**Background**

Banks, hotels and trade fairs want a machine that greets visitors, answers questions on a screen and leads people to a counter. We need a wheeled reception robot with a chest touch screen, a head and two arms. It works among untrained people all day.

**Goals**

- Stand 1,500 mm tall, with the whole touch area between 0.85 and 1.35 m above the floor.
- Run 10 hours on a charge at an average of 50 W, on a 24 V supply.
- Drive at 0.5 m/s or more, climb and hold on 1:12 ramps, and cross 8 mm sills forward and backward.
- Turn its head 50 degrees to each side and nod 10 degrees each way.
- Raise each arm from hanging to horizontal. The hands only gesture.

**Constraints**

- Footprint within 650 mm wide by 550 mm deep. Mass 55 kg at most, for two people to load.
- A firm touch on the screen is 30 N. Standing, it must not tip under 50 N at chest height from any side.
- A finger caught between a moving arm and the screen's edge may feel 50 N at most.
- It stops for people, low obstacles and stair edges.
- A latching emergency stop to IEC 60947-5-5 cuts the drives. Without power it holds still, yet one attendant can move it.
- It carries a 15.6 inch open-frame touch computer: glass 364 by 209 mm, VESA 100 mount.
- Indoors, dry, 15 to 30 °C.
- Battery and electronics must be reachable without removing head or arms.
- 100 robots a year, as a mid-priced product.
- The maker is a small-series shop for machining, sheet metal, plastics, printing, painting and assembly. Its suppliers cast, mould, forge, extrude, cut gears, coat metal and build electronics.

---

## What the visitors do to it

I plan for 52 kg, which weighs 510 N. A 1:12 ramp then asks 510 × 0.083 = 42 N, and speeding up at 1.2 m/s² asks 62 N more. The hard case is the push: 50 N at 1.1 m is 55 N m on a footprint under 550 mm deep. The wheel layout comes first.

## Six wheels, because three tip over

I expect the centre of mass 45 mm behind the neck's axis. The simplest base has two driven wheels and one castor behind. A 200 mm wheel needs room inside the curved front of the skirt, so its axle ends up at y = 3. That leaves 42 mm of lever, and the robot tips forward at 510 × 42 / 1,100 = 19 N. It needs castors in front too.

The front castors touch the floor at y = -102 and the rear ones, at worst, at y = 183. The levers become 147 and 138 mm, and the pushes 68 N forward and 64 N backward.

Six wheels on one rigid plate lose their grip. With the front castors on an 8 mm sill, the axle rises 8 × 220 / 325 = 5.4 mm and the tyres hang. So each drive wheel shares a rocker with a front castor. The pivot lies midway, 53 mm before the axle. Five degrees each way gives 105 × sin 5° = 9 mm between tyre and castor, enough for the sill.

A spring under each rocker's arm keeps the tyre loaded. It gives 2.33 N/mm × 24 mm = 56 N, and moves 56 × 40 / 105 = 21 N from castor to tyre.

Free rockers would spoil the standing robot. It would lean over the pivots at (510 × 95 - 2 × 56 × 40) / 1,100 = 40 N. A solenoid bolt therefore enters an eye in each rocker's heel whenever the robot stands. The bolt is 8 mm and the eye 10 by 12 mm, so that it still enters on an uneven floor.

The rear castors hang under a 12 mm steel bridge with the battery on top. The bridge's 4.5 kg are deliberate: they weigh against the screen and the skirt's short front.

A 15 mm steel plate of 3 kg lies on the chassis round the posts, at the neck's axis. Without it the centre of mass would lie 48 mm behind that axis, and 481 × 135 / 1,100 = 59 N would tip the robot backward. That is thin for an estimated centre of mass.

## Driving, holding and being pushed

Each wheel has a 60 W, 3,000 rpm brushless motor with a 50:1 gearhead. At 73% efficiency that is 0.19 × 50 × 0.73 = 7 N m, or 140 N from both tyres, against the 104 N of a start on the ramp. With about half the weight on the tyres and a friction of 0.6, they grip with about 150 N on the level. At 60 rpm the speed is 0.63 m/s.

A spring-applied brake of 0.1 N m on each motor holds 100 N in all. A T-handle in the back pulls both brakes free by Bowden cables, and the attendant draws the robot along by it. When he lets go, the brakes close.

## A frame that carries, shells that only cover

Load-bearing shells would save the frame, but then every service visit would take the structure apart. I use four posts of 20 mm aluminium profile on a 90 mm square, from a 5 mm steel chassis to a waist plate, and four shorter ones above. The 50 N push gives 50 × 1.07 = 54 N m at the chassis, or 300 N in each post. Bending at the posts' ends, 12.5 × 0.85 / 2 = 5.3 N m, pries with about 530 N more. An M5 end screw of 14 mm² sees 830 / 14 = 59 MPa.

At 100 a year, injection moulds for an 800 mm skirt would never pay, and milled and bonded shells cost labour every time. Skirt, torso, head and screen housing are vacuum-formed ABS, with walls of 2.6 to 3.5 mm. Skirt, torso and head split into front and back halves, with 3 degrees of draft from the seam. Over 15 K the skirt grows about 1 mm, so a 2.5 mm gap under the waist band takes that and the trimming. Small covers and the arms are laser-sintered PA12. Plates and brackets are laser-cut, and bent where needed.

## A screen that seats on its housing

The bezel leans back 15 degrees with its middle at 1,097 mm. A visitor's 30 N presses it onto a flange on the housing's rim, and pins place it. Two bent brackets on the VESA holes slide over the front posts. Their slotted holes let the bezel seat before the screws are tightened.

## Arms that give way

The arm passes the bezel by only 4 mm, about 100 mm from the shoulder's axis at the nearest. The stepper and its 50:1 gearbox give 5.7 N m, and the arm's weight about 1.2 N m (0.5 kg at 250 mm). Driven rigidly, a finger there would feel 6.9 / 0.1 = 69 N. A slit bronze clutch on the shoulder shaft slips at 2.5 N m, which makes 37 N. That is still twice what lifting the arm asks. The brake holds 3 N m, so the clutch also slips when the arm is braked, and about 7 N under the hand lifts it.

The shaft runs in two 6004 bearings. A proximity switch homes each arm, since a slipped clutch loses its position.

## A neck with room for cables

A motor on the neck's own axis would block the way to the camera and the servo. The yaw motor stands 50 mm behind and drives a hollow spindle through 20 and 80 teeth. The spindle's bore is 20 mm. The drive is rated at 1 N m, and dowel and stops end the turn at 64 degrees. The upper bearing locates the spindle and the lower one slides, so that the lock nut cannot preload the balls.

A servo rated at 2 N m nods the head in a bent yoke. Even 1.5 kg hung 50 mm off the axis would ask only 0.74 N m.

## Seeing floor, feet and stairs

A lidar scans through the smoked acrylic waist band, but sees nothing lower. A depth camera under the screen watches the floor ahead. A stop from 0.63 m/s takes 165 mm, and 63 mm more for 0.1 s of delay. Six ultrasonic sensors in the back rim watch for feet. Eight drop sensors look outward at 53 degrees. Where only they guard an edge, the speed is held to 0.1 m/s, and a stop takes 14 mm. From 0.2 m/s it would take 37 mm, and leave only about 1 mm before the edge.

## Power and wiring

The battery holds 25.6 V × 25 Ah = 640 Wh. Aged to 80%, it still holds 512 Wh; a pack of 20 Ah holds that only when new. The stop button drops the run relay, which cuts the drives and closes all brakes, and a reset button must re-arm it. Computer and screen stay on. Cables climb between the posts, held in a rubber comb at the waist, and pass the spindle to the head.

## Assembly and service

The chassis gets its steel plate, sensors, rockers, bridge and battery first, then rim, deck, posts, waist, shoulders and neck. The cables are laid and tested before the shells close. Skirt, torso, screen, arms and head shells follow. Six screws free the back skirt, and with it battery, fuses, wheel driver and computer. The torso's back opens the joint board. Two screws free an arm.

## Check against the brief

- Height: met, 1,500 mm. Touch area: met, about 1,000 to 1,195 mm, within 850 to 1,350.
- Footprint: met, about 585 by 470 mm over the safety edges. That leaves 65 mm of width and 80 mm of depth for the softer edges and the deeper skirt.
- Mass: about 52.4 kg by the pieces' volumes and the bought parts' masses, to be weighed. That leaves 2.6 kg for the cables, the softer edges and the larger castors with their bridge and skirt. Whether it suffices is to be worked out.
- Run time: met at 50 W, 640 / 50 = 12.8 h with a new, full battery and 512 / 50 = 10.2 h with one aged to 80%. The average draw is to be tested.
- Speed: met straight ahead, 0.63 m/s. Backward and in turns it is so far held to 0.1 m/s. From 0.5 m/s a stop takes 104 + 50 = 154 mm, and the drop sensors warn 38 mm ahead. To go faster there, it would need depth cameras that watch the floor behind and beside it.
- Ramp: met on force, 140 N driving and 100 N holding against 42 N. The grip is to be tested, since a start uphill takes weight off the tyres.
- Sills: forward, 10 mm is estimated and to be tested. Backward missed: about 7 mm. The rear castors must grow from 75 to 100 mm, for about 7 × 100 / 75 = 9 mm; that takes a higher bridge, and a deeper skirt to keep their lever. The battery then rises into the narrowing skirt, so bridge, battery and skirt have to be worked out together. The battery weighs on the castors too, so the 9 mm are to be tested.
- Tipping: 64 N backward by these sums. Forward, the 2 degrees of play in the eyes take 16 mm of the lever if the centre of mass lies 450 mm up, and leave 510 × 131 / 1,100 = 61 N. Raised arms take 2 N of that. Sideways the lever is at least 146 mm, or 68 N, less a few for the same play. All are to be tested, since they rest on the estimated centre of mass. A 1:12 ramp takes 38 mm more, which leaves 46 N backward and 43 N forward: if the buyer wants the 50 N there too, the deeper skirt must add lever.
- Screen touch: 30 N is below every tipping push. To be tested.
- Head: met, 60 and 15 degrees against 50 and 10. Arms: met, to horizontal.
- Caught finger: 37 N by calculation, to be tested.
- People, obstacles and stairs: to be tested.
- Emergency stop, holding and moving without power: provided, to be tested. The model doesn't yet name a button certified to IEC 60947-5-5.
- Screen fit: met, with a recess of 366 by 211 mm for the glass and brackets drilled for VESA 100. Access: met behind the skirt. The torso's back must flex past the rims of the side covers, which is to be tested.
- Temperature: the skirt's gap is met, 1 mm of growth in 2.5 mm. The depth camera's heat is to be tested. How warm computer, driver and screen get in the closed shells has to be worked out; they may need vents.
- Price: not costed, which must be done before release.

Some weak spots remain. The eyes' play lets the standing body lean about 2 degrees under a hard push. At the 0.1 m/s that the drop sensors allow, turns take twice as long as at 0.2 m/s. The safety edges stand 2 mm proud, so they cut the drive but do not prevent a blow. They must yield far enough to soften it; how far has to be worked out and tested, and may cost footprint or top speed. The posts shade the lidar to the sides and behind; whether the other sensors cover these shadows must still be worked out.

The model below still lacks the softer edges, a certified stop button, and the larger castors with their bridge and skirt. I won't release it without them.

design.py (build123d, millimetres) builds the pieces and their assembly, and ends with product, the parts list, where each made piece names the folder of its shop programs. Its other words: bodies: what moves as one, the first standing still; joins: how the copies of a body hold; joints: a tree, each at 0 in the pose drawn; stops: copies that meet at the end of a range; couples: gears, screws, belts and cables; rolls: how it runs on the floor; springs: their two ends; cables: drawn only; order: each copy with the way it comes from, and how far; show: about six seconds of the product at work; along: threaded on before the wire is fixed; yearly: how many are made in a year; spec: the ratings, loads, sizes and flows of such a product; drives: what moves each axis; tools: tool points with their payload. Part 1 of 5:

FILE: design.py
"""Wheeled reception robot with a chest screen: two drive wheels, two shoulders, head yaw and head pitch."""

import functools
import math
from itertools import accumulate

from build123d import *


# The robot faces -y; the neck's axis is x = y = 0; its left side is +x.
LEFT, RIGHT, FRONT, BACK = 1, -1, -1, 1
SIDES, HANDS = (LEFT, RIGHT), ("Left", "Right")
SEAM = 0.4  # between shells
BOND, SOCKET = 0.1, 0.15  # glue lines: on shells, and round sintered spigots
PILOT, SUNK = 2.3, 5.6  # for 2.9 thread-forming screws
PITCH = {2.5: 0.45, 3: 0.5, 4: 0.7, 5: 0.8, 6: 1}
CLEAR = {2.5: 2.9, 3: 3.4, 4: 4.5, 5: 5.5, 6: 6.6}

# Formed shells. Rows: z, half width, front y, back y, fullness in front and behind (2 is an ellipse).
SEAM_Y = 10
DRAFT = 3  # each side of the seam
SKIRT = [(0, 291, -186, 286, 2, 2.8), (130, 282, -169, 269, 2, 2.8), (260, 267, -153, 248, 2, 2.8), (390, 244, -138, 218, 2, 2.7),
         (520, 212, -124, 178, 2.05, 2.6), (650, 177, -111, 136, 2.1, 2.5), (780, 148, -99, 107, 2.25, 2.4), (910, 134, -91, 98, 2.45, 2.2)]
SKIRT_WALL = 3.5
SKIRT_GAP = 2.5  # under the band, over its black seat: takes up trimming and warmth
RIM_Z = 24
HEM_Z = 82
HEM_TOP, HEM_TURN, HEM_END = 143, 130, 230  # the hem rises at the front: z of its crest, x of its turning point and of its end
BAND_Z, BAND_TOP, BAND_WALL = 885, 931, 3
BAND = (134, -91, 98, 2.45, 2.2)
BAND_PLUG = (BAND_Z - 100, BAND_TOP + 100)  # four bands are cut from one forming
TORSO = [(915, 134, -92, 99, 2.45, 2.2), (975, 145, -94, 102, 2.7, 2.5), (1035, 160, -97, 105, 3, 2.8), (1095, 169, -98, 106, 3.3, 3), (1150, 172, -95, 104, 3.4, 3),
         (1195, 171, -87, 98, 3.4, 3), (1226, 168, -73, 89, 3.4, 3), (1248, 162, -52, 76, 3.4, 3), (1262, 151, -25, 54, 3.4, 3), (1268, 136, 3, 22, 3.4, 3)]
TORSO_WALL = 2.8
NECKLINE = (100, 1240, 134, 1272)  # half width and height of its bottom and of its top
ARMHOLE_Y, ARMHOLE_Z = 37, (1062, 1230)
CHEST_HOLE = (250, 166, 1098)  # width, height, middle z

# Screen: its middle is on the bezel's face.
SCREEN_AT, SCREEN_LEAN = (0, -133, 1097), 15
BEZEL_W, BEZEL_H, BEZEL_T, BEZEL_R, BEZEL_EDGE, BEZEL_BACK_EDGE, BEZEL_LIP = 390, 231, 11, 16, 3, 1, 2
WINDOW_W, WINDOW_H, WINDOW_R = 358, 203, 4
HOUSING_WALL, HOUSING_EDGE, HOUSING_TRIM = 2.6, 5.5, 8
HOUSING_PULL = 16  # it leaves its plug so many degrees below the screen's normal
HOUSING_FLANGE = (19, 3)  # width and thickness of the flange that seats the screen
PEG_D, PEG_L, PEG_HOLE, PEG_X, CHEST_PEG = 4, 8, 4.1, 188, (90, 1002)  # pins place the bezel on the flange and the housing on the chest
HOUSING_ROOT = (-20, 130, 1158, 988, 912)  # y, half width, top, lower corners and lowest point of its section inside the chest; the top falls away for draft
CHEST_DOT, CHEST_DOT_D = (0, -111), 10  # the depth camera's window
DEPTH_CAMERA, DEPTH_SEAT, MICROPHONE_AT, MICROPHONE_PORT = (30, 14, 9), 3.2, (-34, -132), 3
SPREADER, SPREADER_NOTCH, SPREADER_HOLE = (100, 40, 5), (14, 8), 14  # the depth camera's heat spreader: width, depth and corner; the ways for its plug and for the microphone's leads

# Head: a spheroid about the ears' axis.
HEAD_Z, HEAD_R, HEAD_X, HEAD_WALL = 1384, 116, 131, 2.8
VISOR_W, VISOR_H, VISOR_END = 217, 86, 30
EAR_D, EAR_X = 100, (118.8, 123, 137, 141)  # x of its rim, of its flank's foot and top, and of its crown
EAR_FACE, EAR_EDGE = 80, 7
EAR_SEAT = 121  # the flat under each ear
MOUTH_D, MOUTH_DOT = 3, 27  # degrees under the ears' axis
COLLAR_D, COLLAR_WALL = 104, 2.5
NECK_SLOT = (42, 102)  # inside the collar: lets the head nod over the spindle
EAR_NOTCH = 16

# Left arm. Rows: z, middle x, middle y, half width, half depth.
SHOULDER_Z = 1193
ARM_WALL = 2.5
CAP = [(176, 29.5), (184, 33.5), (197, 35.5), (212, 34), (226, 29), (238, 18), (243, 0)]  # x, radius
MITRE = ((224, 1221), (187, 1146))  # x, z: the seam between cap and upper arm
UPPER_ARM = [(926, 228, 8, 29, 33), (1005, 230, 7, 31, 36), (1080, 232, 4, 33, 39), (1135, 231, 2, 34, 39), (1168, 230, 0, 32, 35), (1190, 231, 0, 23, 26), (1200, 230, 0, 13, 15), (1203, 229, 0, 5, 6)]
SLEEVE_Z, SLEEVE_GROOVE = 1005, 1  # the seam across the upper arm lies in a V groove
FOREARM = [(688, 204, -13, 23, 24), (750, 209, -10, 28, 29), (815, 215, -4, 33, 33), (868, 219, 2, 36, 35), (900, 222, 6, 35, 35), (926, 228, 8, 29, 34)]
ELBOW_LINE = [(170, 856), (186, 878), (203, 903), (228, 916), (270, 922)]  # x, z: the lower edge of the elbow
PALM = [(642, 203, -21, 9, 20), (662, 203, -18, 16, 23), (688, 204, -13, 23, 24)]
FINGER_D, FINGER_PITCH, FINGER_LENGTHS = 8.6, 9.2, (30, 34, 32, 26)
THUMB, THUMB_D = [(202, -33, 670), (202, -49, 656), (201, -54, 630)], 10
# Bonded spigots between the arm's pieces: middle z, x and y, half width and half depth
SPIGOTS = {"sleeve": (1014, 230, 7, 25, 30), "elbow": (935, 228, 8, 23, 27), "forearm": (853, 219, 5, 23, 26), "wrist": (697, 204, -13, 17, 18)}
SPIGOT_L = 16
LUG, LUG_SCREWS = ((190, 236), (-9, 9), (1163, 1205)), [(222, 1169), (229, 1199)]  # the cap's tongue in the upper arm
CAP_T, WASHER_T, CHEEK, LUG_PILOT = 8, 0.8, 4, 3.8
COVER_AT, COVER = (150, 0, 1146), (37, 56, 112)  # the oval side cover: middle, half axes
COVER_HOLE, COVER_SCREWS = 71.5, [(0, 1146), (0, 1128)]
COVER_LAND = 1  # its rim ends square at this thickness
DECK_SUNK, THIN = 3, 2.4
COLLAR_Z, COLLAR_SLOPE = 1246, 7
COLLAR_LEDGE, COLLAR_KEY = (2.5, 35), (8, 3)  # the ledge under its foot: thickness, and y where it ends before the pinion; width and height of the key on it
COLLAR_FLARE, COLLAR_TOP = (1266, 116), (1275, 1277.6)  # z where it begins to blend into the head, and its diameter at the top; z of the top's inner and outer edge

# Base
CHASSIS_T, CHASSIS_INSET, CARRIAGE_T, FLANGE_T, FLANGE_W, FLANGE_TAB = 5, 6, 4, 5, 10, 14
CHASSIS_EDGE = 0.3  # the edges of its outline, openings and tapped holes are broken so far, on both faces
EDGE_Z, EDGE_PROUD, EDGE_NOTCH = (16, 23.5), 2, (-278, 36, 22)  # the black safety edge under the rim; x, length and width of the notch for its leads
AXLE_Y, TRACK, WHEEL_D, WHEEL_W, WHEEL_ROOM = 3, 390, 200, 30, 156
GEARHEAD_X, GEARHEAD, GEARHEAD_OFFSET, GEARHEAD_PCD, GEARHEAD_BOSS = 170, 90, 18, 104, 36  # 5GN gearhead's face
GEARHEAD_L, GEARMOTOR_L = 68, 110  # with the motor's flange, and in all
WHEEL_BRAKE = (44, 35)  # on the motor's tail: diameter and length
LEVER_ARM, LEVER_TURN, LEVER_OUT, LEVER_LUG, RELEASE_STROKE = 18, 30, 6, 20, 9  # the brake's hand release: its lever stands off the tail, under the lug for its cable's sheath
AXLE_D, AXLE_KEY, HUB_X, HUB_L, HUB_D, HUB_FLANGE, HUB_PCD = 12, (4, 1.8), 176, 29, 26, (17, 25, 58), 44
BRACKET_T, BRACKET_W, DECK_Z, SHEET = 4, 94, 176, 3
DECK_SCREWS = [(0, -92), (140, 74), (-140, 74)]
# It stands on two castors fixed behind and on two rockers, each with a drive wheel and a front castor: the tyres follow the floor, and their pull at a sill presses them down and lightens the castors.
# A preloaded spring under each rocker's arm presses its tyre onto the floor, also where the frame's weight has gone over to the other side.
# Whenever it stands, a chock's bolt lies in an eye in each rocker's heel, so that the base is rigid out to all six wheels.
PIVOT_Y, PIVOT_Z, ROCK, ROCKER_STOP, ROCKER_FOOT = -50, 52, 5, (28, 6), 33  # degrees each way, which is 9 between tyre and castor; the stops' distance and radius
PIVOT_HUB, PIVOT_HOLES, PIVOT_SCREW = (41, 30, 30), (26, 20), (8, 50, 6, 11)  # ISO 7379: shoulder and thread
BUSH_D, BUSH_LIP, FORK_X, FORK_SPAN, FORK_W, FORK_HOLES = 12, 2, 131, 45.6, 56, (14, 40)  # 0.6 of end play
CARRIAGE_W, CARRIAGE_Z, CARRIAGE_HOLES = 50, 49, (36, 13)  # its leg's width, and the height and spacing of its screws
SPRING_ARM, SPRING_D, SPRING_WIRE, SPRING_COILS, SPRING_FREE = 40, 18, 1.6, 6.5, 64  # the rocker's spring: distance before the pivot, outside, wire, active coils and free length
SPRING_FLANGE, SPRING_SPIGOT = (20, 2), (14, 8)  # its seats: diameter, and height from the foot
CHOCK, CHOCK_AT, CHOCK_HOLES = (50, 20, 32), (166, 36), [(x, y) for x in (-6, -44) for y in (-15, 15)]  # a solenoid; x and y of its nose
CHOCK_Z, CHOCK_BOLT, CHOCK_STROKE, CHOCK_EYE = 45, 8, 10, 10  # the eye's play takes up an uneven floor
CHOCK_SLOT = 2  # the eye is drawn out upward, since the heel sinks when the tyre takes the weight
CASTOR_AT = {FRONT: (70, -118), BACK: (100, 203)}  # as far out as they swivel inside the rim
CASTOR_SIZES = {FRONT: (68, 50, 20, 16, 40), BACK: (100, 75, 24, 20, 48)}  # height, wheel's diameter and width, trail, hole spacing
CASTOR_ROOM, CASTOR_SEAT = {FRONT: 92, BACK: 122}, 56
BRIDGE_T, BRIDGE_SUNK, BRIDGE_POSTS = 12, 11.6, [(28, 222), (-28, 222), (180, 145), (-180, 145)]  # with the battery on it, it weighs against the screen and the skirt's short front
BATTERY, BATTERY_Y, STRAP_X, TIN, PAD_T, PAD_SQUEEZE = (230, 78, 165), 187, 130, 1.5, 8, 2.5
BALLAST = (200, 136, 15)  # 3 kg of steel on the chassis, at the neck's axis, against tipping
# The depth camera watches the floor from the rim to 2 m ahead; a stop from 0.63 m/s takes 165, and 63 more for 0.1 s of delay.
# Backward, in turns and where it sees no floor, the speed is 0.1 m/s at most: that stop takes 14 with its delay.
# The drop sensors look outward at a slant, at spots 25 beyond their windows: one passes a step's edge, at any angle, 38 or more before a tread, however the castors stand.
DROP_AT = [(250, -49, 58), (145, -133, 24), (0, -163, 0), (-145, -133, -24), (-250, -49, -58), (-195, 216, -141), (0, 263, 180), (195, 216, 141)]  # x, y and turn
DROP_WINDOW, DROP_SLANT, DROP_SEAT, DROP_EARS, DROP_FEET, DROP_FOOT = 16, 53, 16, [(-18, 0), (18, 0)], [(-18, 2), (18, 2)], 2  # degrees from plumb; the seat's distance from the window
DROP_BACK, DROP_UNDER = 3, 12  # the beam is set inward, and the window runs on under the sensor's nose, so that the whole cone passes chassis and safety edge
# Ultrasonic sensors in the back rim see feet and legs behind and at the rear flanks from 1.2 m, and stop it 150 short of them.
RANGER_Z, RANGER_TURNS, RANGER_D, RANGER = 58, range(20, 161, 28), 6, (20, 14, 6)  # degrees round from the left seam; the horn; the case
RAIL_T, RAIL_W, RAIL_Z = 6, 20, (HEM_Z + SEAM, 868)  # bonded flush with the hem
SEAM_TUBE, SEAM_HOLE, SEAM_SCREWS = (8, 12), 12.2, [(205, 240), (170, 470), (120, 720)]  # x, z
ANGLE_X, ANGLE_REACH, ANGLE_W, ANGLE_SCREWS, SLOT_PLAY = (243, 95), 76, 24, (19, 31), 4  # skirt brackets on chassis and waist plate
LEAD_D, LEAD_AT = 9, (34, 592)  # y, z where the service lead leaves the skirt

# Frame
POST, POST_BORE, PLATE, WAIST_Z, SHELF_Z = 20, 4.2, 5, 874, 1159
COLUMN, FRONT_POST, REAR_POST = 90, (85, -15), (70, 42)
SEAT_SCREWS = [(60, -66), (-60, -66), (40, 78), (-40, 78)]
PANEL_W, PANEL_Z, PANEL_SCREWS = 170, (320, 730), (335, 715)
COMPUTER, COMPUTER_Z, SERVICE, SERVICE_Z, SERVICE_FLOOR = (140, 40, 120), 420, (100, 124), 621, 112
SWITCH_Z, SWITCH_X, RESET_X, SOCKET_X, RESET_D = 655, 28, -3, -30, 12  # on the service panel
RELEASE_Z, RELEASE_D, RELEASE_L, RELEASE_BOSS = 587, 10, 34, (66, 52, 5)  # under them, the handle that frees the wheels: its bush, and the boss that it is clamped to
POWER_BOARD, POWER_AT, JOINT_BOARD, DRIVER, DRIVER_AT = (96, 168), (113, -20), (130, 90), (90, 104, 30), (-113, -52)
BOARD_T, BOARD_INSET, STANDOFF_D, STANDOFF_L, JOINT_BOARD_Z = 1.6, 5, 4.2, 10, 1030
POWER_SOCKETS = {"battery": (-28, 74), "chassis": (-8, 76), "wheels": (18, 76), "joints": (30, 74), "switch": (-27, 20), "charger": (-40, 10), "stop": (-41, -12), "reset": (-41, -24),
                 "left brake": (41, 22), "right brake": (41, 11), "watch": (41, -18), "computer": (40, -50), "screen": (40, -66)}
JOINT_SOCKETS = {"left motor": (-40, 38), "yaw motor": (0, 38), "right motor": (40, 38), "left home": (-46, -38), "supply": (-29, -38), "servo": (-10, -38),
                 "yaw home": (8, -38), "computer": (27, -38), "right home": (46, -38)}
GROMMET_T, GROMMET_W = 5, 3
WINDOWS = {"deck": (56, 68, 10), "panel": (68, 104, 10), "waist": (66, 40, 6), "shelf": (64, 62, 8)}  # cable ways: width, depth, corner
PANEL_WINDOW_Z, WAIST_WINDOW_Y, SHELF_Y = 548, 18, 13
HARNESS = {"lidar": (-18, 6, 3.5), "network": (-8, 6, 4), "depth": (2, 6, 3.5), "screen": (12, 6, 4), "joints": (23, 6, 5), "serial": (-24, 30, 4), "camera": (-13, 30, 3.5), "stop": (21, 30, 3.5)}  # x, y and diameter at the waist
LIDAR_Y, LIDAR_HOLES = -42, 43
FRONT_MOUNTS, BACK_MOUNTS, SCREEN_SCREWS = (1028, 1140), (970, 1140), (1078, 1114)  # heights of the screws in the posts
SPEAKER_Z, SPEAKER_D, STOP_Z, STOP_BOSS = 1000, 57, 1100, 34
STOP_HOLE, STOP_KEY, STOP_PANEL, STOP_SUNK, STOP_BEZEL, STOP_THREAD = 22.5, (3.3, 1.8), 4, 2.5, 29, 11  # IEC 60947-5-1: hole and key notch, in a panel of 1 to 6
GLASS, SCREEN_BOX, VESA, SCREEN_EARS, BEZEL_PILOT = (364, 209), (200, 130, 18), 100, (374, 110), 8  # VESA 100
TINE_X, TINE_L, TINE_FLARE = FRONT_POST[0] + (POST + SHEET) / 2, 106, (18, 20)  # the screen brackets' legs; length and angle of their lead-in

# Shoulder, along x
MOTOR, MOTOR_L, MOTOR_HOLES, MOTOR_PILOT, MOTOR_SHAFT = 42.3, 38, 31, 22, 5  # NEMA 17
PLANET_L, PLANET_PILOT, PLANET_PCD, PLANET_SHAFT, PLANET_KEY = 40, 25, 32, 8, (3, 1.4)
SHORT_MOTOR, SHOULDER_BRAKE = 22, (33, 18)
BLOCK, BLOCK_X, BAY_X, BAY_FLOOR, BLOCK_LAND, BLOCK_PCD, ADAPTER_T = 58, (90, 148), (98, 121), 7, 38, 50, 4
BAY_POCKET = (32, 3)  # width and depth, where the clutch's screw swings by
BLOCK_FEET = [(x, y) for x in (105, 136) for y in (-23, 23)]
B6004, B6806, B626 = (20, 42, 12, 27), (30, 42, 7, 33.8), (6, 19, 6, 10.2)  # bore, outside, width, inner ring
SHAFT_X, SHAFT_BORE, CLUTCH_X, CLUTCH_D, SLIT, CLUTCH_SCREW = (109, 186), 12, (96, 107.5, 122), 37, 1.5, (-14, 7, 115.5)
CLUTCH_BRIDGE, CLUTCH_FLAT, CLUTCH_SEAT = 4, 13.5, 10.5
DISC, DISC_FREE, DISC_FITTED = (4.2, 10), 5.95, 5.1
CIRCLIP_SEAT, CIRCLIP_GROOVE, CIRCLIP_T = 19, 1.3, 1.2  # DIN 471 for a shaft of 20
SHAFT_COLLAR, ARM_FLANGE, ARM_FLANGE_T, ARM_PCD = 26, 52, 6, 40
PIN_D, PIN_SEAT, PIN_X, PIN_REST = 5, 4.98, 162, 45  # the home switch's flag

# Neck and head
RETAINER_Z, RETAINER_H, RETAINER_SPIGOT, RETAINER_FLANGE, RETAINER_PCD, YAW_STOP = 1222, 18, 48, 69, 59, 80
MODULE, GEAR_TEETH, PINION_TEETH, BACKLASH, GEAR_Z, GEAR_W, GEAR_SEAT = 1, 80, 20, 0.08, 1242, 8, 34
YOKE_Z, YOKE_X, SPINDLE_BORE, SPINDLE_FLANGE, SPINDLE_PCD, SPINDLE_PILOT = 1304, 52, 20, 56, 47, 26
RETAINER_T, RETAINER_LAND, GEAR_HUB, PINION_HUB, SPINDLE_D, SPINDLE_T, SPINDLE_NOSE = 8.5, 38, (48, 18), (16, 8), 38, 6, 2.5
PROBE, PROBE_GAP = (5, 25, 0.5), 1  # the yaw switch: thread, length and pitch, and the gap to which it is set
YAW_LUG, YAW_LUG_SEAT = (8, 12), 7.98  # a dowel flush with the gear's top: its flat end is the switch's flag, and its side meets the stops
NOD_TONGUE, NOD_SLOT = (69, 12), (5, 47)  # the yoke's tongues in the cradle's slots end the nod at 16 degrees
IDLER_D, IDLER_HOLE, STUB = 40, 15, (9.8, 25, 3)
LOCK_NUT = (30, 1.5, 45, 7)  # KM6: thread, pitch, outside, height
SPACER = (30.1, 33.5, RETAINER_H - 2 * B6806[2])  # bore, outside and height
RETAINER_FLOAT = 0.4  # between the land and the lower bearing's outer ring: takes up what land, spacer and rings scatter
NECK_SCREWS, DECK_POSTS, HOOD_Y, HOOD_SPAN = (188, 44), [(45, -38), (-45, -38), (45, 35), (-45, 35)], 34, (72, 88)
SERVO, SERVO_OFFSET, SERVO_HOLES, HORN_PCD = (20, 40), 10, (10, 49.5), 14  # standard servo, 25T horn
CRADLE_X, CRADLE_Y, CRADLE_H, TEMPLE_PCD, SHELL_PCD, IDLER_PCD, STUB_PCD = 69, -58, 60, 45, 68, 31, 17

CHASSIS_Z = RIM_Z - CHASSIS_T
NECK_Z = SHOULDER_Z + BLOCK / 2
YAW_MOTOR_Y = MODULE * (GEAR_TEETH + PINION_TEETH) / 2
PANEL_Y = (COLUMN + POST) / 2
NUT_Z = RETAINER_Z - SPACER[2]
CASTOR_H, BRIDGE_Z = CASTOR_SIZES[FRONT][0], CASTOR_SIZES[BACK][0]
TRAY_Z = BRIDGE_Z + BRIDGE_T
SPRING_FITTED = CASTOR_H - RIM_Z - 2 * SPRING_FLANGE[1]
BRAKE_END = GEARMOTOR_L + WHEEL_BRAKE[1]
LUG_Z = GEAR_Z + GEAR_W - YAW_LUG[1]


ON = (Align.CENTER, Align.CENTER, Align.MIN)
UNDER = (Align.CENTER, Align.CENTER, Align.MAX)
CUT = Mode.SUBTRACT
SCREEN = Plane(SCREEN_AT, x_dir=(1, 0, 0), z_dir=(0, -math.cos(math.radians(SCREEN_LEAN)), math.sin(math.radians(SCREEN_LEAN))))
HOUSING = SCREEN.offset(-BEZEL_T - HOUSING_FLANGE[1])


def block(x, y, z):
    """A box between three pairs of limits."""
    return Solid.make_box(*(abs(b - a) for a, b in (x, y, z)), Plane((min(x), min(y), min(z))))


def rod(d, start, way, length):
    return Solid.make_cylinder(d / 2, length, Plane(start, z_dir=way))


def ring(count, d, first=0):
    """Points evenly spaced on a circle."""
    return [polar(d / 2, first + k * 360 / count) for k in range(count)]


def polar(r, angle):
    return r * math.cos(math.radians(angle)), r * math.sin(math.radians(angle))


def corners(w, h, x=0, y=0):
    return [(x + i * w / 2, y + j * h / 2) for i in (1, -1) for j in (1, -1)]


def spread(places, points):
    """The same points at each of several places on a plate."""
    return [tuple((place * Pos(x, y)).position)[:2] for place in places for x, y in points]


def other_hand(part):
    with BuildPart() as twin:
        add(part.mirror(Plane.YZ))
    return twin.part


def smooth(rows, step, size):
    """Rows at even steps on smooth lines through the given ones; size is the column that, with z, measures the steps."""
    run = [0, *accumulate(math.hypot(b[0] - a[0], b[size] - a[size]) for a, b in zip(rows, rows[1:]))]
    lines = [Edge.make_spline([Vector(row[k : k + 3]) for row in rows], parameters=run).geom_adaptor() for k in (0, 3)]
    count = max(round(run[-1] / step), 3)
    return [tuple(v for line in lines for v in Vector(line.Value(run[-1] * k / count)))[: len(rows[0])] for k in range(count + 1)]


def on_row(row, t):
    """The point of a row's outline at the angle t."""
    z, half, front, back, n_front, n_back = row
    c, s = math.cos(t), math.sin(t)
    n, depth = (n_back, back - SEAM_Y) if s > 0 else (n_front, SEAM_Y - front)
    r = (abs(c) ** n + abs(s) ** n) ** (-1 / n)
    return Vector((half - math.tan(math.radians(DRAFT)) * depth * abs(r * s)) * r * c, SEAM_Y + depth * r * s, z)


@functools.cache
def skin(name, face, wall=0.0, past=20):
    """The front or back of skirt, band or torso as a solid, its surface lying wall inside the outer one. It runs on past the seam."""
    rows = {"skirt": smooth(SKIRT, 40, 2), "torso": smooth(TORSO, 13, 2), "band": [(z, *BAND) for z in BAND_PLUG]}[name]
    lean, sections = math.tan(math.radians(DRAFT)), []
    for k, row in enumerate(rows):
        below, above, points = rows[max(k - 1, 0)], rows[min(k + 1, len(rows) - 1)], []
        for i in range(17):
            t = face * math.pi * min(max(i / 16, 0.002), 0.998)
            out = (on_row(row, t + 0.001) - on_row(row, t - 0.001)).cross(on_row(above, t) - on_row(below, t)).normalized()
            if name == "torso" and row is rows[-1]:
                out = Vector(out.X / 2, out.Y / 2, 1)
            elif k in (0, len(rows) - 1):
                out = Vector(out.X, out.Y) / (1 - out.Z**2)
            points.append(on_row(row, face * math.pi * i / 16) - out * wall)
        ways = [Vector(-lean, way * face).normalized() * (points[1] - points[0]).length for way in (1, -1)]
        ends = [points[-1], points[-1] + Vector(-lean, -face) * past, points[0] + Vector(lean, -face) * past, points[0]]
        sections.append(Wire([Edge.make_spline(points, ways, parameters=list(range(17)), scale=False), *(Edge.make_line(a, b) for a, b in zip(ends, ends[1:]))]))
    return Solid.make_loft(sections)


def half_shell(name, face, wall, low, high):
    """One formed half, trimmed at the seam and at two heights."""
    keep = block((-400, 400), (SEAM_Y + face * SEAM / 2, face * 400), (low, high))
    return (skin(name, face) & keep).solid().cut(skin(name, face, wall)).solid()


def meets(solid, start, way):
    """Where a line from start first meets a solid, and the surface's normal there."""
    hits = [hit for hit in solid.find_intersection_points(Axis(start, way)) if (hit[0] - Vector(start)).dot(Vector(way)) > 0]
    return min(hits, key=lambda hit: (hit[0] - Vector(start)).length)


def outline(name, z, wall, faces=(FRONT, BACK)):
    """The section of skirt or band at z, wall inside its surface, laid on z = 0."""
    halves = [Pos(0, 0, -z) * (skin(name, face, wall) & (Pos(0, SEAM_Y + face * 200, z) * Face.make_rect(800, 400))).face() for face in faces]
    return (halves[0] + halves[1:]).face()


@functools.cache
def skull(face, wall=0.0):
    """The front or back of the head's spheroid as a solid about the origin, with a flat under each ear. It runs on past the seam."""
    a, r, seat, lean = HEAD_X - wall, HEAD_R - wall, EAR_SEAT - wall, math.tan(math.radians(DRAFT))
    with BuildPart() as part:
        with BuildSketch(Plane((0, 0, 0), x_dir=(1, 0, 0), z_dir=(0, face, -face * 0.3))):
            Ellipse(a, r)
            Rectangle(2 * (a - 3), r + 1, align=(Align.CENTER, Align.MIN), mode=Mode.INTERSECT)
        revolve(axis=Axis.X, revolution_arc=214)
        with BuildSketch():
            Polygon(*[(side * (seat - lean * y), face * y) for side, y in ((1, -50), (1, 150), (-1, 150), (-1, -50))][::face], align=None)
        extrude(amount=150, both=True, mode=Mode.INTERSECT)
    return part.part.solid()


def closed_curve(points):
    return Edge.make_spline(points, periodic=True, parameters=list(range(len(points) + 1)))


def limb(rows, wall=0.0):
    """A loft through ellipses; with wall, the room inside it."""
    domed = rows is UPPER_ARM
    rows = smooth([(z - wall * domed * (a < 20), x, y, max(a - wall, 2), max(b - wall, 2)) for z, x, y, a, b in rows], 12, 3)
    ellipses = [[Vector(x + a * u, y + b * v, z) for u, v in ring(12, 2, 150)] for z, x, y, a, b in rows]
    return Solid.make_loft([Wire([Edge.make_spline(points, periodic=True, parameters=list(range(13)))]) for points in ellipses])


def layer(low, high):
    return block((-400, 400), (-400, 400), (low, high))


def biggest(shape):
    return shape.solids().sort_by(SortBy.VOLUME)[-1]


def turned(*corners_):
    """A body about z from (diameter, z) corners; a third number chamfers that corner."""
    points = []
    for k, (d, z, *edge) in enumerate(corners_):
        here, others = Vector(d / 2, z), [Vector(c[0] / 2, c[1]) for c in (corners_[k - 1], corners_[(k + 1) % len(corners_)])]
        points += [here + (other - here).normalized() * edge[0] for other in others] if edge else [here]
    with BuildPart() as part:
        with BuildSketch(Plane.XZ):
            Polygon(*points, align=None)
        revolve(axis=Axis.Z)
    return part.part


def folded(line, thickness, radius, width):
    """Bent sheet: line is the middle of its thickness in x and z, radius the inner one; it is width wide along y."""
    with BuildPart() as part:
        with BuildSketch(Plane.XZ):
            with BuildLine():
                FilletPolyline(*line, radius=radius + thickness / 2)
            trace(line_width=thickness)
        extrude(amount=width / 2, both=True)
    return part.part


def teeth(count):
    """An involute spur gear's outline, 20 degrees, with a tooth on +x."""
    pitch_r, angle = MODULE * count / 2, math.radians(20)
    base, root, tip = pitch_r * math.cos(angle), pitch_r - 1.25 * MODULE, pitch_r + MODULE

    def half(r):
        roll = math.acos(min(base / r, 1))
        return math.degrees((math.pi * MODULE / 2 - BACKLASH) / (2 * pitch_r) + math.tan(angle) - angle - math.tan(roll) + roll)

    radii, edges = [root, pitch_r, tip] if root > base else [base, pitch_r, tip], []
    for k in range(count):
        a = 360 * k / count
        for way in (-1, 1):
            edges.append(Edge.make_three_point_arc(*(polar(r, a + way * half(r)) for r in radii)))
            if root < base:
                edges.append(Edge.make_line(polar(root, a + way * half(root)), polar(base, a + way * half(base))))
        edges += [Edge.make_line(polar(tip, a - half(tip)), polar(tip, a + half(tip))), Edge.make_line(polar(root, a + half(root)), polar(root, a + 360 / count - half(root)))]
    return Face(Wire(edges))


def at(point, way=(0, 0, 1), x=None):
    """A place whose z points along way."""
    return Plane(point, x_dir=x, z_dir=way).location


def taps(piece, blind=False):
    """A piece's tapped holes, at their major diameter. In blind ones the drill runs on past the thread."""
    threads = [rod(size, start, way, length) for start, way, size, length, *_ in THREADS[piece]]
    return threads + [rod(size - PITCH[size], start, way, length + 4 * PITCH[size]) for start, way, size, length, *_ in THREADS[piece] if blind]


X, Y, Z = Vector(1, 0, 0), Vector(0, 1, 0), Vector(0, 0, 1)
RIM_SCREWS = {face: [(side * x, y) for x, y in points for side in SIDES] for face, points in ((FRONT, ((33, -158), (220, -80))), (BACK, ((45, 256), (254, 109))))}
CASTOR_SPOTS = {face: [(side * x, y) for side in SIDES] for face, (x, y) in CASTOR_AT.items()}
DROPS = [Pos(x, y) * Rot(0, 0, turn) for x, y, turn in DROP_AT]
DROP_AIM = Pos(0, DROP_BACK, -CHASSIS_T / 2) * Rot(-DROP_SLANT, 0, 0) * Pos(0, 0, DROP_SEAT)  # the sensor on its holder
FORK_SCREWS = [point for side in SIDES for point in corners(*FORK_HOLES, side * FORK_X, PIVOT_Y)]
BALLAST_SCREWS = corners(160, 100)
ROCKER_SCREWS = corners(*CARRIAGE_HOLES, PIVOT_Y, CARRIAGE_Z)
SPRING_SPOTS = [(side * FORK_X, PIVOT_Y - SPRING_ARM) for side in SIDES]
CHOCKS = [at((side * CHOCK_AT[0], CHOCK_AT[1], RIM_Z), Z, X * side) for side in SIDES]
POWER_HOLES = [(side * (POWER_BOARD[0] / 2 - BOARD_INSET), k * (POWER_BOARD[1] / 2 - BOARD_INSET)) for side in SIDES for k in (-1, 0, 1)]
JOINT_HOLES = corners(*(size - 2 * BOARD_INSET for size in JOINT_BOARD))
DRIVER_HOLES = corners(DRIVER[0] - 20, DRIVER[1] - 10)
COMPUTER_HOLES = corners(COMPUTER[0] + 12, COMPUTER[2] - 30)
SERVICE_SCREWS = corners(50, 60, y=SWITCH_Z - 12)
UPPER_POSTS = [(side * x, y) for x, y in (FRONT_POST, REAR_POST) for side in SIDES]
RAIL_SCREWS = [(ANGLE_X[0], RIM_Z + ANGLE_REACH), (ANGLE_X[1], WAIST_Z - ANGLE_REACH)]
CASTOR_SCREWS = {face: corners(holes, holes) for face, (*_, holes) in CASTOR_SIZES.items()}
GEARHEAD_SCREWS = [(x + GEARHEAD_OFFSET, y) for x, y in ring(4, GEARHEAD_PCD, 45)]  # x is above the axle
HOME_SCREW, YAW_HOME = (21, -35.5), (0, -RETAINER_PCD / 2)
YAW_STOPS = [polar(RETAINER_PCD / 2, way * YAW_STOP - 90) for way in (1, -1)]
RETAINER_STEP = NECK_Z + PLATE - RETAINER_Z
SERVO_SCREWS = corners(*SERVO_HOLES, y=-SERVO_OFFSET)
YOKE_H = HEAD_Z - YOKE_Z

# Tapped holes, in each piece's coordinates: mouth, way in, size, length, and the pitch if it is fine.
THREADS = {
    "Chassis plate": [((x, y, CHASSIS_T), -Z, size, CHASSIS_T) for size, points in (
        (4, RIM_SCREWS[FRONT] + RIM_SCREWS[BACK] + SPRING_SPOTS + [(side * ANGLE_X[0], SEAM_Y + y) for side in SIDES for y in ANGLE_SCREWS]),
        (3, spread(DROPS, DROP_FEET) + spread(CHOCKS, CHOCK_HOLES))) for x, y in points],
    "Ballast plate": [((x, y, 0), Z, 5, BALLAST[2]) for x, y in BALLAST_SCREWS],
    "Pivot fork": [((x, y, RIM_Z), Z, 4, BRACKET_T) for x, y in corners(*FORK_HOLES)],
    "Pivot hub": [((x, y, CASTOR_H - PIVOT_Z), -Z, 4, 8) for x, y in corners(*PIVOT_HOLES)],
    **{f"{hand} castor carriage": [((side * GEARHEAD_X, y, z), X * -side, 4, CARRIAGE_T) for y, z in corners(*CARRIAGE_HOLES, y=CARRIAGE_Z)]
       + [((side * FORK_X, -SPRING_ARM, CASTOR_H + CARRIAGE_T), -Z, 4, CARRIAGE_T)] for hand, side in zip(HANDS, SIDES)},
    "Castor bridge": [((x, y, 0), Z, 5, BRIDGE_T) for x, y in spread([Pos(*spot) for spot in CASTOR_SPOTS[BACK]], CASTOR_SCREWS[BACK]) + [(side * STRAP_X, BATTERY_Y) for side in SIDES]],
    "Bridge post": [((0, 0, 0), Z, 5, 14), ((0, 0, BRIDGE_Z - RIM_Z), -Z, 5, 14)],
    "Wheel hub": [((x, y, HUB_FLANGE[1]), -Z, 5, 8) for x, y in ring(4, HUB_PCD, 45)] + [((HUB_D / 2, 0, 9), -X, 4, 6)],
    "Deck post": [((0, 0, 0), Z, 5, 14), ((0, 0, DECK_Z - RIM_Z), -Z, 5, 14)],
    "Deck": [((x + DRIVER_AT[0], y + DRIVER_AT[1], SHEET), -Z, 3, SHEET) for x, y in DRIVER_HOLES],
    "Lower post": [((0, 0, 0), Z, 5, 14), ((0, 0, WAIST_Z - RIM_Z), -Z, 5, 14)],
    "Upper post": [((0, 0, 0), Z, 5, 14), ((0, 0, SHELF_Z - WAIST_Z - PLATE), -Z, 5, 14)],
    "Slot nut": [((0, 0, -0.8), -Z, 4, 4.2)],
    "Computer panel": [((x, COMPUTER_Z + z, 0), Z, 3, SHEET) for x, z in COMPUTER_HOLES],
    "Waist plate": [((x, y, PLATE), -Z, 3, PLATE) for x, y in SEAT_SCREWS] + [((side * ANGLE_X[1], SEAM_Y + y, 0), Z, 4, PLATE) for side in SIDES for y in ANGLE_SCREWS],
    "Lidar": [((x, y, 0), Z, 2.5, 5) for x, y in corners(LIDAR_HOLES, LIDAR_HOLES)],
    "Screen": [((x, y, -BEZEL_T - SCREEN_BOX[2]), Z, 4, 8) for x, y in corners(VESA, VESA)],
    "Shoulder block": [((x, y, z), way, 3, 8) for x, way in zip(BLOCK_X, (X, -X)) for y, z in ring(4, BLOCK_PCD)]
    + [((x, y, -BLOCK / 2), Z, 4, 8) for x, y in BLOCK_FEET] + [((NECK_SCREWS[0] / 2, way * NECK_SCREWS[1] / 2, BLOCK / 2), -Z, 4, 8) for way in (1, -1)],
    "Shoulder motor": [((x, y, 0), -Z, 3, 8) for x, y in ring(4, PLANET_PCD, 45)],
    "Bearing cap": [((x, y, SHEET), -Z, 3, SHEET) for x, y in [HOME_SCREW] + [(y, z - SHOULDER_Z) for y, z in COVER_SCREWS]],
    "Shoulder shaft": [((x, y, SHAFT_X[1]), -Z, 4, ARM_FLANGE_T) for x, y in ring(4, ARM_PCD, 45)],
    "Clutch hub": [((CLUTCH_SCREW[0], -SLIT / 2, CLUTCH_SCREW[2]), -Y, 4, 15)],
    "Neck plate": [((x, y, PLATE), -Z, 3, PLATE) for x, y in ring(4, RETAINER_PCD, 45)],
    "Neck retainer": [((x, y, RETAINER_STEP + RETAINER_T), -Z, 5, RETAINER_T) for x, y in YAW_STOPS] + [((*YAW_HOME, RETAINER_STEP + RETAINER_T), -Z, PROBE[0], RETAINER_T, PROBE[2])],
    "Yaw motor": [((x, y, 0), -Z, 3, 6) for x, y in corners(MOTOR_HOLES, MOTOR_HOLES)],
    "Yaw pinion": [((8, 0, -4), -X, 3, 6.2)],
    "Yaw gear": [(way * GEAR_HUB[0] / 2 + Z * (GEAR_W + 5), -way, 5, 7.3) for way in (X, Y)],
    "Neck spindle": [((x, y, 0), -Z, 4, 6) for x, y in ring(4, SPINDLE_PCD, 45)],
    "Yoke": [((YOKE_X, y, YOKE_H + z), -X, 3, SHEET) for y, z in SERVO_SCREWS] + [((-YOKE_X, y, YOKE_H + z), X, 3, SHEET) for y, z in ring(3, IDLER_PCD, 90)],
    "Servo horn": [((x, y, CRADLE_X - YOKE_X), -Z, 3, 3) for x, y in ring(4, HORN_PCD, 45)],
    "Cradle": [((side * (CRADLE_X + SHEET), y, z), X * -side, 3, SHEET) for side in SIDES for y, z in ring(4, TEMPLE_PCD, 45)]
    + [((-CRADLE_X - SHEET, y, z), X, 3, SHEET) for y, z in ring(2, STUB_PCD, 90)],
    "Camera": [((x, 0, 0), Z, 3, 6) for x in (-14, 14)],
}

# Bent sheet: middle line, thickness, inner radius, width.
FOLDS = {
    "Pivot fork": ([(way * (FORK_SPAN + BRACKET_T) / 2, z) for way in (-1, 1) for z in (PIVOT_Z + 11, RIM_Z + BRACKET_T / 2)[::-way]], BRACKET_T, 5, FORK_W),
    "Castor carriage": ([(CASTOR_AT[FRONT][0] - CASTOR_SEAT / 2, CASTOR_H + CARRIAGE_T / 2), *[(GEARHEAD_X - CARRIAGE_T / 2, z) for z in (CASTOR_H + CARRIAGE_T / 2, ROCKER_FOOT + 2)]], CARRIAGE_T, 5, 220),
    "Battery tray": ([(way * (BATTERY[1] / 2 + 2.25), z) for way, z in ((-1, 30), (-1, TIN / 2), (1, TIN / 2), (1, 30))], TIN, 1.5, 2 * STRAP_X + 20),
    "Battery strap": ([(way * x, z + TIN / 2) for way in (-1, 1) for x, z in [(STRAP_X + 10, 0), (BATTERY[0] / 2 + 1, 0), (BATTERY[0] / 2 + 1, BATTERY[2] + PAD_T - PAD_SQUEEZE)][::-way]], TIN, 1.5, 26),
    "Skirt bracket": ([(SHEET / 2, ANGLE_REACH + 12), (SHEET / 2, SHEET / 2), (ANGLE_SCREWS[1] + 8, SHEET / 2)], SHEET, 4, ANGLE_W),
    "Screen bracket": ([(VESA / 2 - 10, -SHEET / 2), (TINE_X, -SHEET / 2), (TINE_X, -TINE_L), (TINE_X + polar(*TINE_FLARE)[1], -TINE_L - polar(*TINE_FLARE)[0])], SHEET, 4, VESA + 24),
    "Yoke": ([(way * (YOKE_X - SHEET / 2), z) for way, z in ((-1, YOKE_H + 24), (-1, SHEET / 2), (1, SHEET / 2), (1, YOKE_H + 24))], SHEET, 4, 2 * NOD_TONGUE[0] + 2),
    "Cradle": ([(way * (CRADLE_X + SHEET / 2), z) for way, z in ((-1, -26), (-1, SHEET / 2 - CRADLE_Y), (1, SHEET / 2 - CRADLE_Y), (1, -26))], SHEET, 4, CRADLE_H),
}


@functools.cache
def under_hem(lift):
    """All that lies below the wavy hem of the front."""
    low, turn = HEM_Z + lift, HEM_TOP - (HEM_TOP - HEM_Z) * HEM_TURN / HEM_END + lift
    with BuildPart() as part:
        with BuildSketch(Plane.XZ):
            with BuildLine():
                ThreePointArc((-HEM_TURN, turn), (0, HEM_TOP + lift), (HEM_TURN, turn))
                for side in SIDES:
                    TangentArc((side * HEM_END, low), (side * HEM_TURN, turn), tangent=(-side, 0))
                Polyline((HEM_END, low), (320, low), (320, -10), (-320, -10), (-320, low), (-HEM_END, low))
            make_face()
        extrude(amount=300, both=True)
    return part.part


def neckline(grow=0.0):
    """The scoop round the neck, right through from front to back."""
    low_x, low_z, high_x, high_z = NECKLINE
    with BuildPart() as part:
        with BuildSketch(Plane.XZ) as scoop:
            far_x, far_z = 2 * high_x - low_x, 2 * high_z - low_z
            Polygon((-low_x, low_z), (low_x, low_z), (far_x, far_z), (-far_x, far_z), align=None)
            fillet(scoop.vertices().group_by(Axis.Y)[0], 40)
            if grow:
                offset(amount=grow)
        extrude(amount=150, both=True)
    return part.part


def crosswise(y, z, corner):
    """An opening right through from side to side."""
    with BuildPart() as part:
        with BuildSketch(Plane.YZ):
            with Locations((sum(y) / 2, sum(z) / 2)):
                RectangleRounded(y[1] - y[0], z[1] - z[0], corner)
        extrude(amount=200, both=True)
    return part.part


def armholes():
    return crosswise((-ARMHOLE_Y, ARMHOLE_Y), ARMHOLE_Z, 6)


def torso_half(face):
    with BuildPart() as part:
        add(half_shell("torso", face, TORSO_WALL, BAND_TOP + SEAM, 1300))
        add(neckline(), mode=CUT)
        add(armholes(), mode=CUT)
    return part.part


def wedge(wall):
    """The screen housing's body, from the trimming allowance beyond its flange to its root inside the chest."""
    y, half, top, low, lowest = HOUSING_ROOT
    h, r, aslant = BEZEL_H / 2 - 1, BEZEL_R - 1 - wall, wall * 1.2

    def section(plane, w, top, low, sag):
        k = r * (1 - math.sqrt(0.5))
        side = [(w - r, low), (w - k, low + k), (w, low + r), (w, top - r), (w - k, top - k), (w - r, top)]
        return [plane.from_local_coords(point) for point in [*side, *[(-u, v) for u, v in side[::-1]], (0, low - sag)]]

    def outline(points):
        arcs = [points[k:k + 3] for k in range(0, 12, 3)]
        lines = [Edge.make_line(arc[2], following[0]) for arc, following in zip(arcs, arcs[1:])]
        return Wire([Edge.make_spline([*points[-2:], points[0]]), *(Edge.make_three_point_arc(*arc) for arc in arcs), *lines])

    rim = section(HOUSING, BEZEL_W / 2 - 1 - aslant, h - wall, wall - h, 0)
    root = section(Plane.XZ.offset(-y), half - aslant, top - aslant, low + aslant, low - lowest)
    beyond = [a + (a - b) * HOUSING_TRIM / (a - b).dot(HOUSING.z_dir) for a, b in zip(rim, root)]
    return Solid.make_loft([outline(beyond), outline(root)], ruled=True)


def over_mitre(shift=0.0):
    """All on the cap's side of the seam between shoulder cap and upper arm."""
    (x1, z1), (x0, z0) = MITRE
    plane = Plane((x0, 0, z0), x_dir=(0, 1, 0), z_dir=(z0 - z1, 0, x1 - x0)).offset(shift)
    return plane * block((-100, 100), (-400, 400), (0, 200))


@functools.cache
def elbow_seam():
    """The face between elbow and forearm. It follows the elbow's lower edge on the skin, and crosses the wall squarely, so that both rims keep their full thickness."""
    (inner, _), *_, (outer, _) = ELBOW_LINE
    with BuildPart() as part:
        with BuildSketch(Plane.XZ.offset(-60)):
            with BuildLine():
                Spline(*ELBOW_LINE)
                Polyline(ELBOW_LINE[-1], (outer, SLEEVE_Z), (inner, SLEEVE_Z), ELBOW_LINE[0])
            make_face()
        extrude(amount=120, dir=-Y)
        add(limb(FOREARM), mode=Mode.INTERSECT)
    edge = part.faces().filter_by(GeomType.EXTRUSION)[0].outer_wire()
    middle, points = edge.bounding_box().center(), edge.positions([(k + 0.5) / 48 for k in range(48)])
    return Face.make_surface_from_curves(*[closed_curve([point + Vector(point.X - middle.X, point.Y - middle.Y).normalized() * out for point in points]) for out in (-2 * ARM_WALL, ARM_WALL)])


def part_at_elbow(shell, lift=0.0):
    """A shell's lower and upper part."""
    return ShapeList(shell.solid().split(Pos(0, 0, lift) * elbow_seam(), Keep.ALL)).sort_by(Axis.Z)


def ball(wall=0.0):
    """The shoulder cap's body about the shoulder's axis."""
    line = [(x - wall * (k > 3) * (k - 3) / 3, max(r - wall * (1 if k < 5 else 0.6), 0)) for k, (x, r) in enumerate(CAP)]
    with BuildPart() as part:
        with BuildSketch(Plane((0, 0, SHOULDER_Z), x_dir=(1, 0, 0), z_dir=(0, -1, 0.3))):
            with BuildLine():
                Spline(*line, tangents=[(1, 0.7), (0, -1)])
                Polyline(line[-1], (line[0][0], 0), line[0])
            make_face()
        revolve(axis=Axis((0, 0, SHOULDER_Z), (1, 0, 0)))
    return part.part


def visor_outline(grow=0.0):
    """The visor as seen from the front, about the head's middle."""
    with BuildSketch() as outline:
        Rectangle(VISOR_W - 2 * VISOR_END, VISOR_H + 2 * grow)
        with Locations(*[(side * (VISOR_W / 2 - VISOR_END), 0) for side in SIDES]):
            Ellipse(VISOR_END + grow, VISOR_H / 2 + grow)
    return Plane.XZ * outline.sketch


def finger(points, d):
    """A finger with one bend and a round tip."""
    with BuildPart() as part:
        with BuildLine() as bone:
            FilletPolyline(*points, radius=14)
        with BuildSketch(Plane(points[0], z_dir=bone.line % 0)):
            Circle(d / 2)
        sweep()
        fillet(part.faces().filter_by(GeomType.PLANE).sort_by(Axis.Z)[0].edges(), d / 2 - 0.8)
    return part.part


# ---------------------------------------------------------------- skirt, rim and waist


def along_y(sketch, start, end):
    """A sketch in x and z, drawn out along y."""
    return Compound([Solid.extrude(Plane.XZ.offset(-start) * face, Y * (end - start)) for face in sketch.faces()])


def service_window():
    with BuildSketch() as sketch:
        with Locations((0, SERVICE_Z)):
            RectangleRounded(SERVICE[0] + 1.5, SERVICE[1] + 1.5, 10.75)
    return along_y(sketch.sketch, SEAM_Y, 300)

def lead_hole():
    return meets(skin("skirt", BACK), (400, *LEAD_AT), -X)


def make_skirt_front():
    with BuildPart() as part:
        add(half_shell("skirt", FRONT, SKIRT_WALL, RIM_Z, BAND_Z - SKIRT_GAP))
        add(under_hem(SEAM), mode=CUT)
    return part.part


def make_skirt_back():
    point, normal = lead_hole()
    with BuildPart() as part:
        add(half_shell("skirt", BACK, SKIRT_WALL, HEM_Z + SEAM, BAND_Z - SKIRT_GAP))
        add(service_window(), mode=CUT)
        add([rod(SEAM_HOLE, (side * x, SEAM_Y, z), Y, 300) for x, z in SEAM_SCREWS for side in SIDES], mode=CUT)  # for the seam screws' tubes
        add(rod(LEAD_D, point + normal * 5, -normal, 15), mode=CUT)
    return part.part


def on_skirt(face, angle, z, wall=0.0):
    """Point and normal of the skirt's surface at the height z, so many degrees round from its left seam."""
    way = Vector(*polar(1, face * angle))
    return meets(skin("skirt", face, wall), Vector(0, SEAM_Y, z) + way * 400, -way)


def hem_height(face, angle):
    """The skirt narrows as the hem rises, so its height there is found in a few rounds."""
    z = HEM_Z
    for _ in range(3 if face == FRONT else 0):
        z = meets(under_hem(0), (on_skirt(face, angle, z)[0].X, 0, 2 * HEM_TOP), -Z)[0].Z
    return z


def make_rim_front():
    """Its upper edge follows the hem, and is square to its wall."""
    hem = [on_skirt(FRONT, angle, hem_height(FRONT, angle)) for angle in (0.01, *range(4, 180, 4), 179.99)]
    edge = Face.make_surface_from_curves(*[Edge.make_spline([point + out * reach for point, out in hem], parameters=list(range(len(hem)))) for reach in (-6, 3)])
    with BuildPart() as part:
        add(Compound(half_shell("skirt", FRONT, SKIRT_WALL, RIM_Z + SEAM / 2, 200).split(edge, Keep.ALL)).solids().sort_by(Axis.Z)[0])
    return part.part


@functools.cache
def rangers():
    """The range sensors' places on the back rim's surface; z points outward."""
    return [at(point, out, Z.cross(out)) for point, out in (on_skirt(BACK, turn, RANGER_Z) for turn in RANGER_TURNS)]


def make_rim_back():
    with BuildPart() as part:
        add(half_shell("skirt", BACK, SKIRT_WALL, RIM_Z + SEAM / 2, HEM_Z))
        add([place * tube(0, RANGER_D, -2 * SKIRT_WALL, 1) for place in rangers()], mode=CUT)
    return part.part


def rim_flange(face):
    """A strip bonded into the rim's foot, with a tab at each screw."""
    middle_y = sum(SKIRT[0][2:4]) / 2
    with BuildPart() as part:
        with BuildSketch():
            with Locations((0, SEAM_Y + face * 201)):
                Rectangle(800, 400)
            add(outline("skirt", RIM_Z + FLANGE_T, SKIRT_WALL + FLANGE_W), mode=CUT)
            with Locations(*[Pos(x, y) * Rot(0, 0, math.degrees(math.atan2(y - middle_y, x))) * Pos(20, 0) for x, y in RIM_SCREWS[face]]):
                SlotCenterToCenter(40, FLANGE_TAB)
            add(outline("skirt", RIM_Z + FLANGE_T, SKIRT_WALL + BOND, [face]), mode=Mode.INTERSECT)
            add(punch(CASTOR_ROOM[face] + 3, CASTOR_SPOTS[face]), mode=CUT)
            with Locations(*RIM_SCREWS[face]):
                Circle(2.5, mode=CUT)
        extrude(amount=FLANGE_T, dir=Z)
    return part.part


def make_rim_flange_front():
    return rim_flange(FRONT)


def make_rim_flange_back():
    return rim_flange(BACK)


def seam_rail(face, screws):
    """A strip bonded along the skirt's seam, with a tab at each screw. Its x and y are the robot's x and z."""
    heights = [RAIL_Z[0] + k * (RAIL_Z[1] - RAIL_Z[0]) / 16 for k in range(17)]
    edge = [(meets(skin("skirt", face, SKIRT_WALL + BOND), (400, SEAM_Y + face * RAIL_T, z), -X)[0].X, z) for z in heights]

    def inside(shift):
        with BuildSketch() as area:
            with BuildLine():
                side = Spline(*[(x - shift, z) for x, z in edge])
                Polyline(side @ 1, (0, RAIL_Z[1]), (0, RAIL_Z[0]), side @ 0)
            make_face()
        return area.sketch

    with BuildPart() as part:
        with BuildSketch():
            with Locations((0, sum(RAIL_Z) / 2)):
                Rectangle(800, 900)
            add(inside(RAIL_W), mode=CUT)
            with Locations(*[(x + 40, z) for x, z in screws]):
                SlotCenterToCenter(80, 22)
            add(inside(0), mode=Mode.INTERSECT)
            with Locations(*screws):
                Circle(2.5, mode=CUT)
        extrude(amount=RAIL_T, dir=Z)
    return part.part


def make_front_rail():
    return seam_rail(FRONT, SEAM_SCREWS + RAIL_SCREWS)


def make_back_rail():
    return seam_rail(BACK, SEAM_SCREWS)


@functools.cache
def seam_mouth(k):
    """The skirt's normal behind a seam screw, and the length and mitre of a tube that ends just under the surface there."""
    x, z = SEAM_SCREWS[k]
    point, normal = meets(skin("skirt", BACK), (x, 400, z), -Y)
    return normal, round(point.Y - SEAM_Y - RAIL_T - 0.6, 1), round(normal.get_angle(Y))


def seam_tube(k):
    """Bonded between the back skirt and its rail: it leads screw and driver, and keeps the screw from falling into the base"""
    _, length, mitre = seam_mouth(k)
    with BuildPart() as part:
        add(tube(*SEAM_TUBE, 0, length + 20))
        split(bisect_by=Plane(Pos(0, 0, length) * Rot(0, mitre, 0)), keep=Keep.BOTTOM)
    return part.part


def make_lower_seam_tube():
    return seam_tube(0)


def make_middle_seam_tube():
    return seam_tube(1)


def make_upper_seam_tube():
    return seam_tube(2)


def band_half(face):
    with BuildPart() as part:
        add(half_shell("band", face, BAND_WALL, BAND_Z, BAND_TOP))
    return part.part


def make_band_front():
    return band_half(FRONT)


def make_band_back():
    return band_half(BACK)


def make_band_seat():
    """A ring on the waist plate: the skirt closes round its foot, and the band is bonded to its lip."""
    foot = BAND_Z - WAIST_Z - PLATE
    with BuildPart() as part:
        extrude(outline("band", BAND_Z, SKIRT_WALL + SEAM), amount=foot, dir=Z)
        extrude(Pos(0, 0, foot) * outline("band", BAND_Z, BAND_WALL + BOND), amount=10, dir=Z)
        extrude(Pos(0, 0, SHEET) * outline("band", BAND_Z, BAND_WALL + 3), amount=20, dir=Z, mode=CUT)
        with BuildSketch():
            add(outline("band", BAND_Z, BAND_WALL + 10))
            with Locations(*[(x, y + math.copysign(4, y)) for x, y in SEAT_SCREWS]):
                SlotCenterToCenter(8, 12, rotation=90, mode=CUT)
        extrude(amount=SHEET, dir=Z, mode=CUT)
        add([rod(CLEAR[3], (x, y, 0), Z, SHEET) for x, y in SEAT_SCREWS], mode=CUT)
    return part.part


def make_service_panel():
    """A well in the skirt's back for main switch, reset button, charging socket and the brakes' release handle. It stays on the frame when the skirt comes off."""
    with BuildPart() as part:
        with BuildSketch(Plane.XZ.offset(2 - SERVICE_FLOOR)):
            with Locations((0, SERVICE_Z)):
                RectangleRounded(*SERVICE, 10)
        extrude(amount=-70)
        add(skin("skirt", BACK), mode=Mode.INTERSECT)
        with BuildSketch(Plane.XZ.offset(-SERVICE_FLOOR)):
            with Locations((0, SERVICE_Z)):
                RectangleRounded(SERVICE[0] - 4, SERVICE[1] - 4, 8)
        extrude(amount=-70, mode=CUT)
        for x, z in SERVICE_SCREWS:
            add(rod(9, (x, PANEL_Y + SHEET, z), Y, SERVICE_FLOOR - PANEL_Y - SHEET - 1))
            add(rod(PILOT, (x, PANEL_Y + SHEET, z), Y, 9), mode=CUT)
        with BuildSketch(Plane.XZ.offset(-SERVICE_FLOOR)):
            with Locations((0, RELEASE_Z + 8)):
                RectangleRounded(*RELEASE_BOSS[:2], 7)
        extrude(amount=RELEASE_BOSS[2])
        add(block((SWITCH_X - 9.6, SWITCH_X + 9.6), (SERVICE_FLOOR - 3, SERVICE_FLOOR), (SWITCH_Z - 6.45, SWITCH_Z + 6.45)), mode=CUT)
        add([rod(d + 0.3, (x, SERVICE_FLOOR, z), -Y, RELEASE_BOSS[2]) for x, z, d in ((SOCKET_X, SWITCH_Z, 8), (RESET_X, SWITCH_Z, RESET_D), (0, RELEASE_Z, RELEASE_D))], mode=CUT)
    return part.part


# ---------------------------------------------------------------- torso and screen


def chest_hole():
    with BuildSketch() as sketch:
        with Locations((0, CHEST_HOLE[2])):
            RectangleRounded(*CHEST_HOLE[:2], 12)
    return along_y(sketch.sketch, -200, 0)


@functools.cache
def chest_pegs():
    """Where the housing's pins pass the chest's surface."""
    x, z = CHEST_PEG
    return [meets(skin("torso", FRONT), (side * x, -200, z), Y)[0] for side in SIDES]


def peg_holes():
    return [rod(PEG_HOLE, point - Y * PEG_L, Y, 2 * PEG_L) for point in chest_pegs()]


def back_holes():
    """x, z and diameter: the stop button, the driver's way to four screws, and the speaker's grille."""
    grille = [(x, SPEAKER_Z + z, 4) for x, z in [(0, 0), *ring(6, 20), *ring(12, 40)]]
    return [(0, STOP_Z, STOP_BOSS + 1), *[(side * REAR_POST[0], z, 9) for side in SIDES for z in BACK_MOUNTS], *grille]


def make_torso_front():
    with BuildPart() as part:
        add(torso_half(FRONT))
        add([chest_hole(), *peg_holes()], mode=CUT)
    return part.part


def make_torso_back():
    with BuildPart() as part:
        add(torso_half(BACK))
        add([rod(d, (x, 60, z), Y, 60) for x, z, d in back_holes()], mode=CUT)
    return part.part


def lining(face, x, z, thick=3.0):
    """A pad that lies against the inside of the torso."""
    return (block(x, (face * 30, face * 150), z) & skin("torso", face, TORSO_WALL + BOND)).solid().cut(skin("torso", face, TORSO_WALL + thick)).solid()


def front_mount(screw_z, bar, pad, rib):
    """A bar across the front posts, with two ribs out to a pad that is bonded into the chest."""
    y = FRONT_POST[1] - POST / 2
    with BuildPart() as part:
        with BuildSketch(Plane.YZ.offset(-64), Plane.YZ.offset(60)):
            Polygon(*rib, align=None)
        extrude(amount=4, dir=X)
        add(skin("torso", FRONT, TORSO_WALL + 1.5), mode=Mode.INTERSECT)
        add(lining(FRONT, (-72, 72), pad))
        add(block((-93, 93), (y, y - SHEET), bar))
        add([rod(CLEAR[4], (side * FRONT_POST[0], y, screw_z), -Y, SHEET) for side in SIDES], mode=CUT)
    return part.part


def make_lower_chest_mount():
    return front_mount(FRONT_MOUNTS[0], (1004, 1038), (984, 1010), [(-26, 1004), (-26, 1036), (-80, 1008), (-110, 1008), (-110, 986), (-80, 986)])


def make_upper_chest_mount():
    """Its bar butts on the underside of the shoulder plate, which sets the chest's height."""
    with BuildPart() as part:
        add(front_mount(FRONT_MOUNTS[1], (1128, SHELF_Z), (1185, 1209), [(-26, 1130), (-26, 1154), (-36, 1154), (-66, 1207), (-100, 1207), (-100, 1187), (-78, 1187), (-44, 1130)]))
        chamfer(part.faces().sort_by(Axis.Y)[-1].edges().sort_by(Axis.Z)[-1], 1)
    return part.part


def back_mount(screw_z, pad):
    """A pad bonded into the back, on two hollow legs that are screwed to the rear posts."""
    y = REAR_POST[1] + POST / 2
    legs = [(side * REAR_POST[0], y, screw_z) for side in SIDES]
    with BuildPart() as part:
        add([rod(15, leg, Y, 70) for leg in legs])
        add(skin("torso", BACK, TORSO_WALL + 1.5), mode=Mode.INTERSECT)
        add(lining(BACK, (-81, 81), pad))
        add([rod(9, Vector(leg) + Y * SHEET, Y, 70) for leg in legs], mode=CUT)
        add([rod(CLEAR[4], leg, Y, SHEET) for leg in legs], mode=CUT)
    return part.part


def back_y(z):
    return round(meets(skin("torso", BACK), (0, 200, z), -Y)[0].Y, 1)
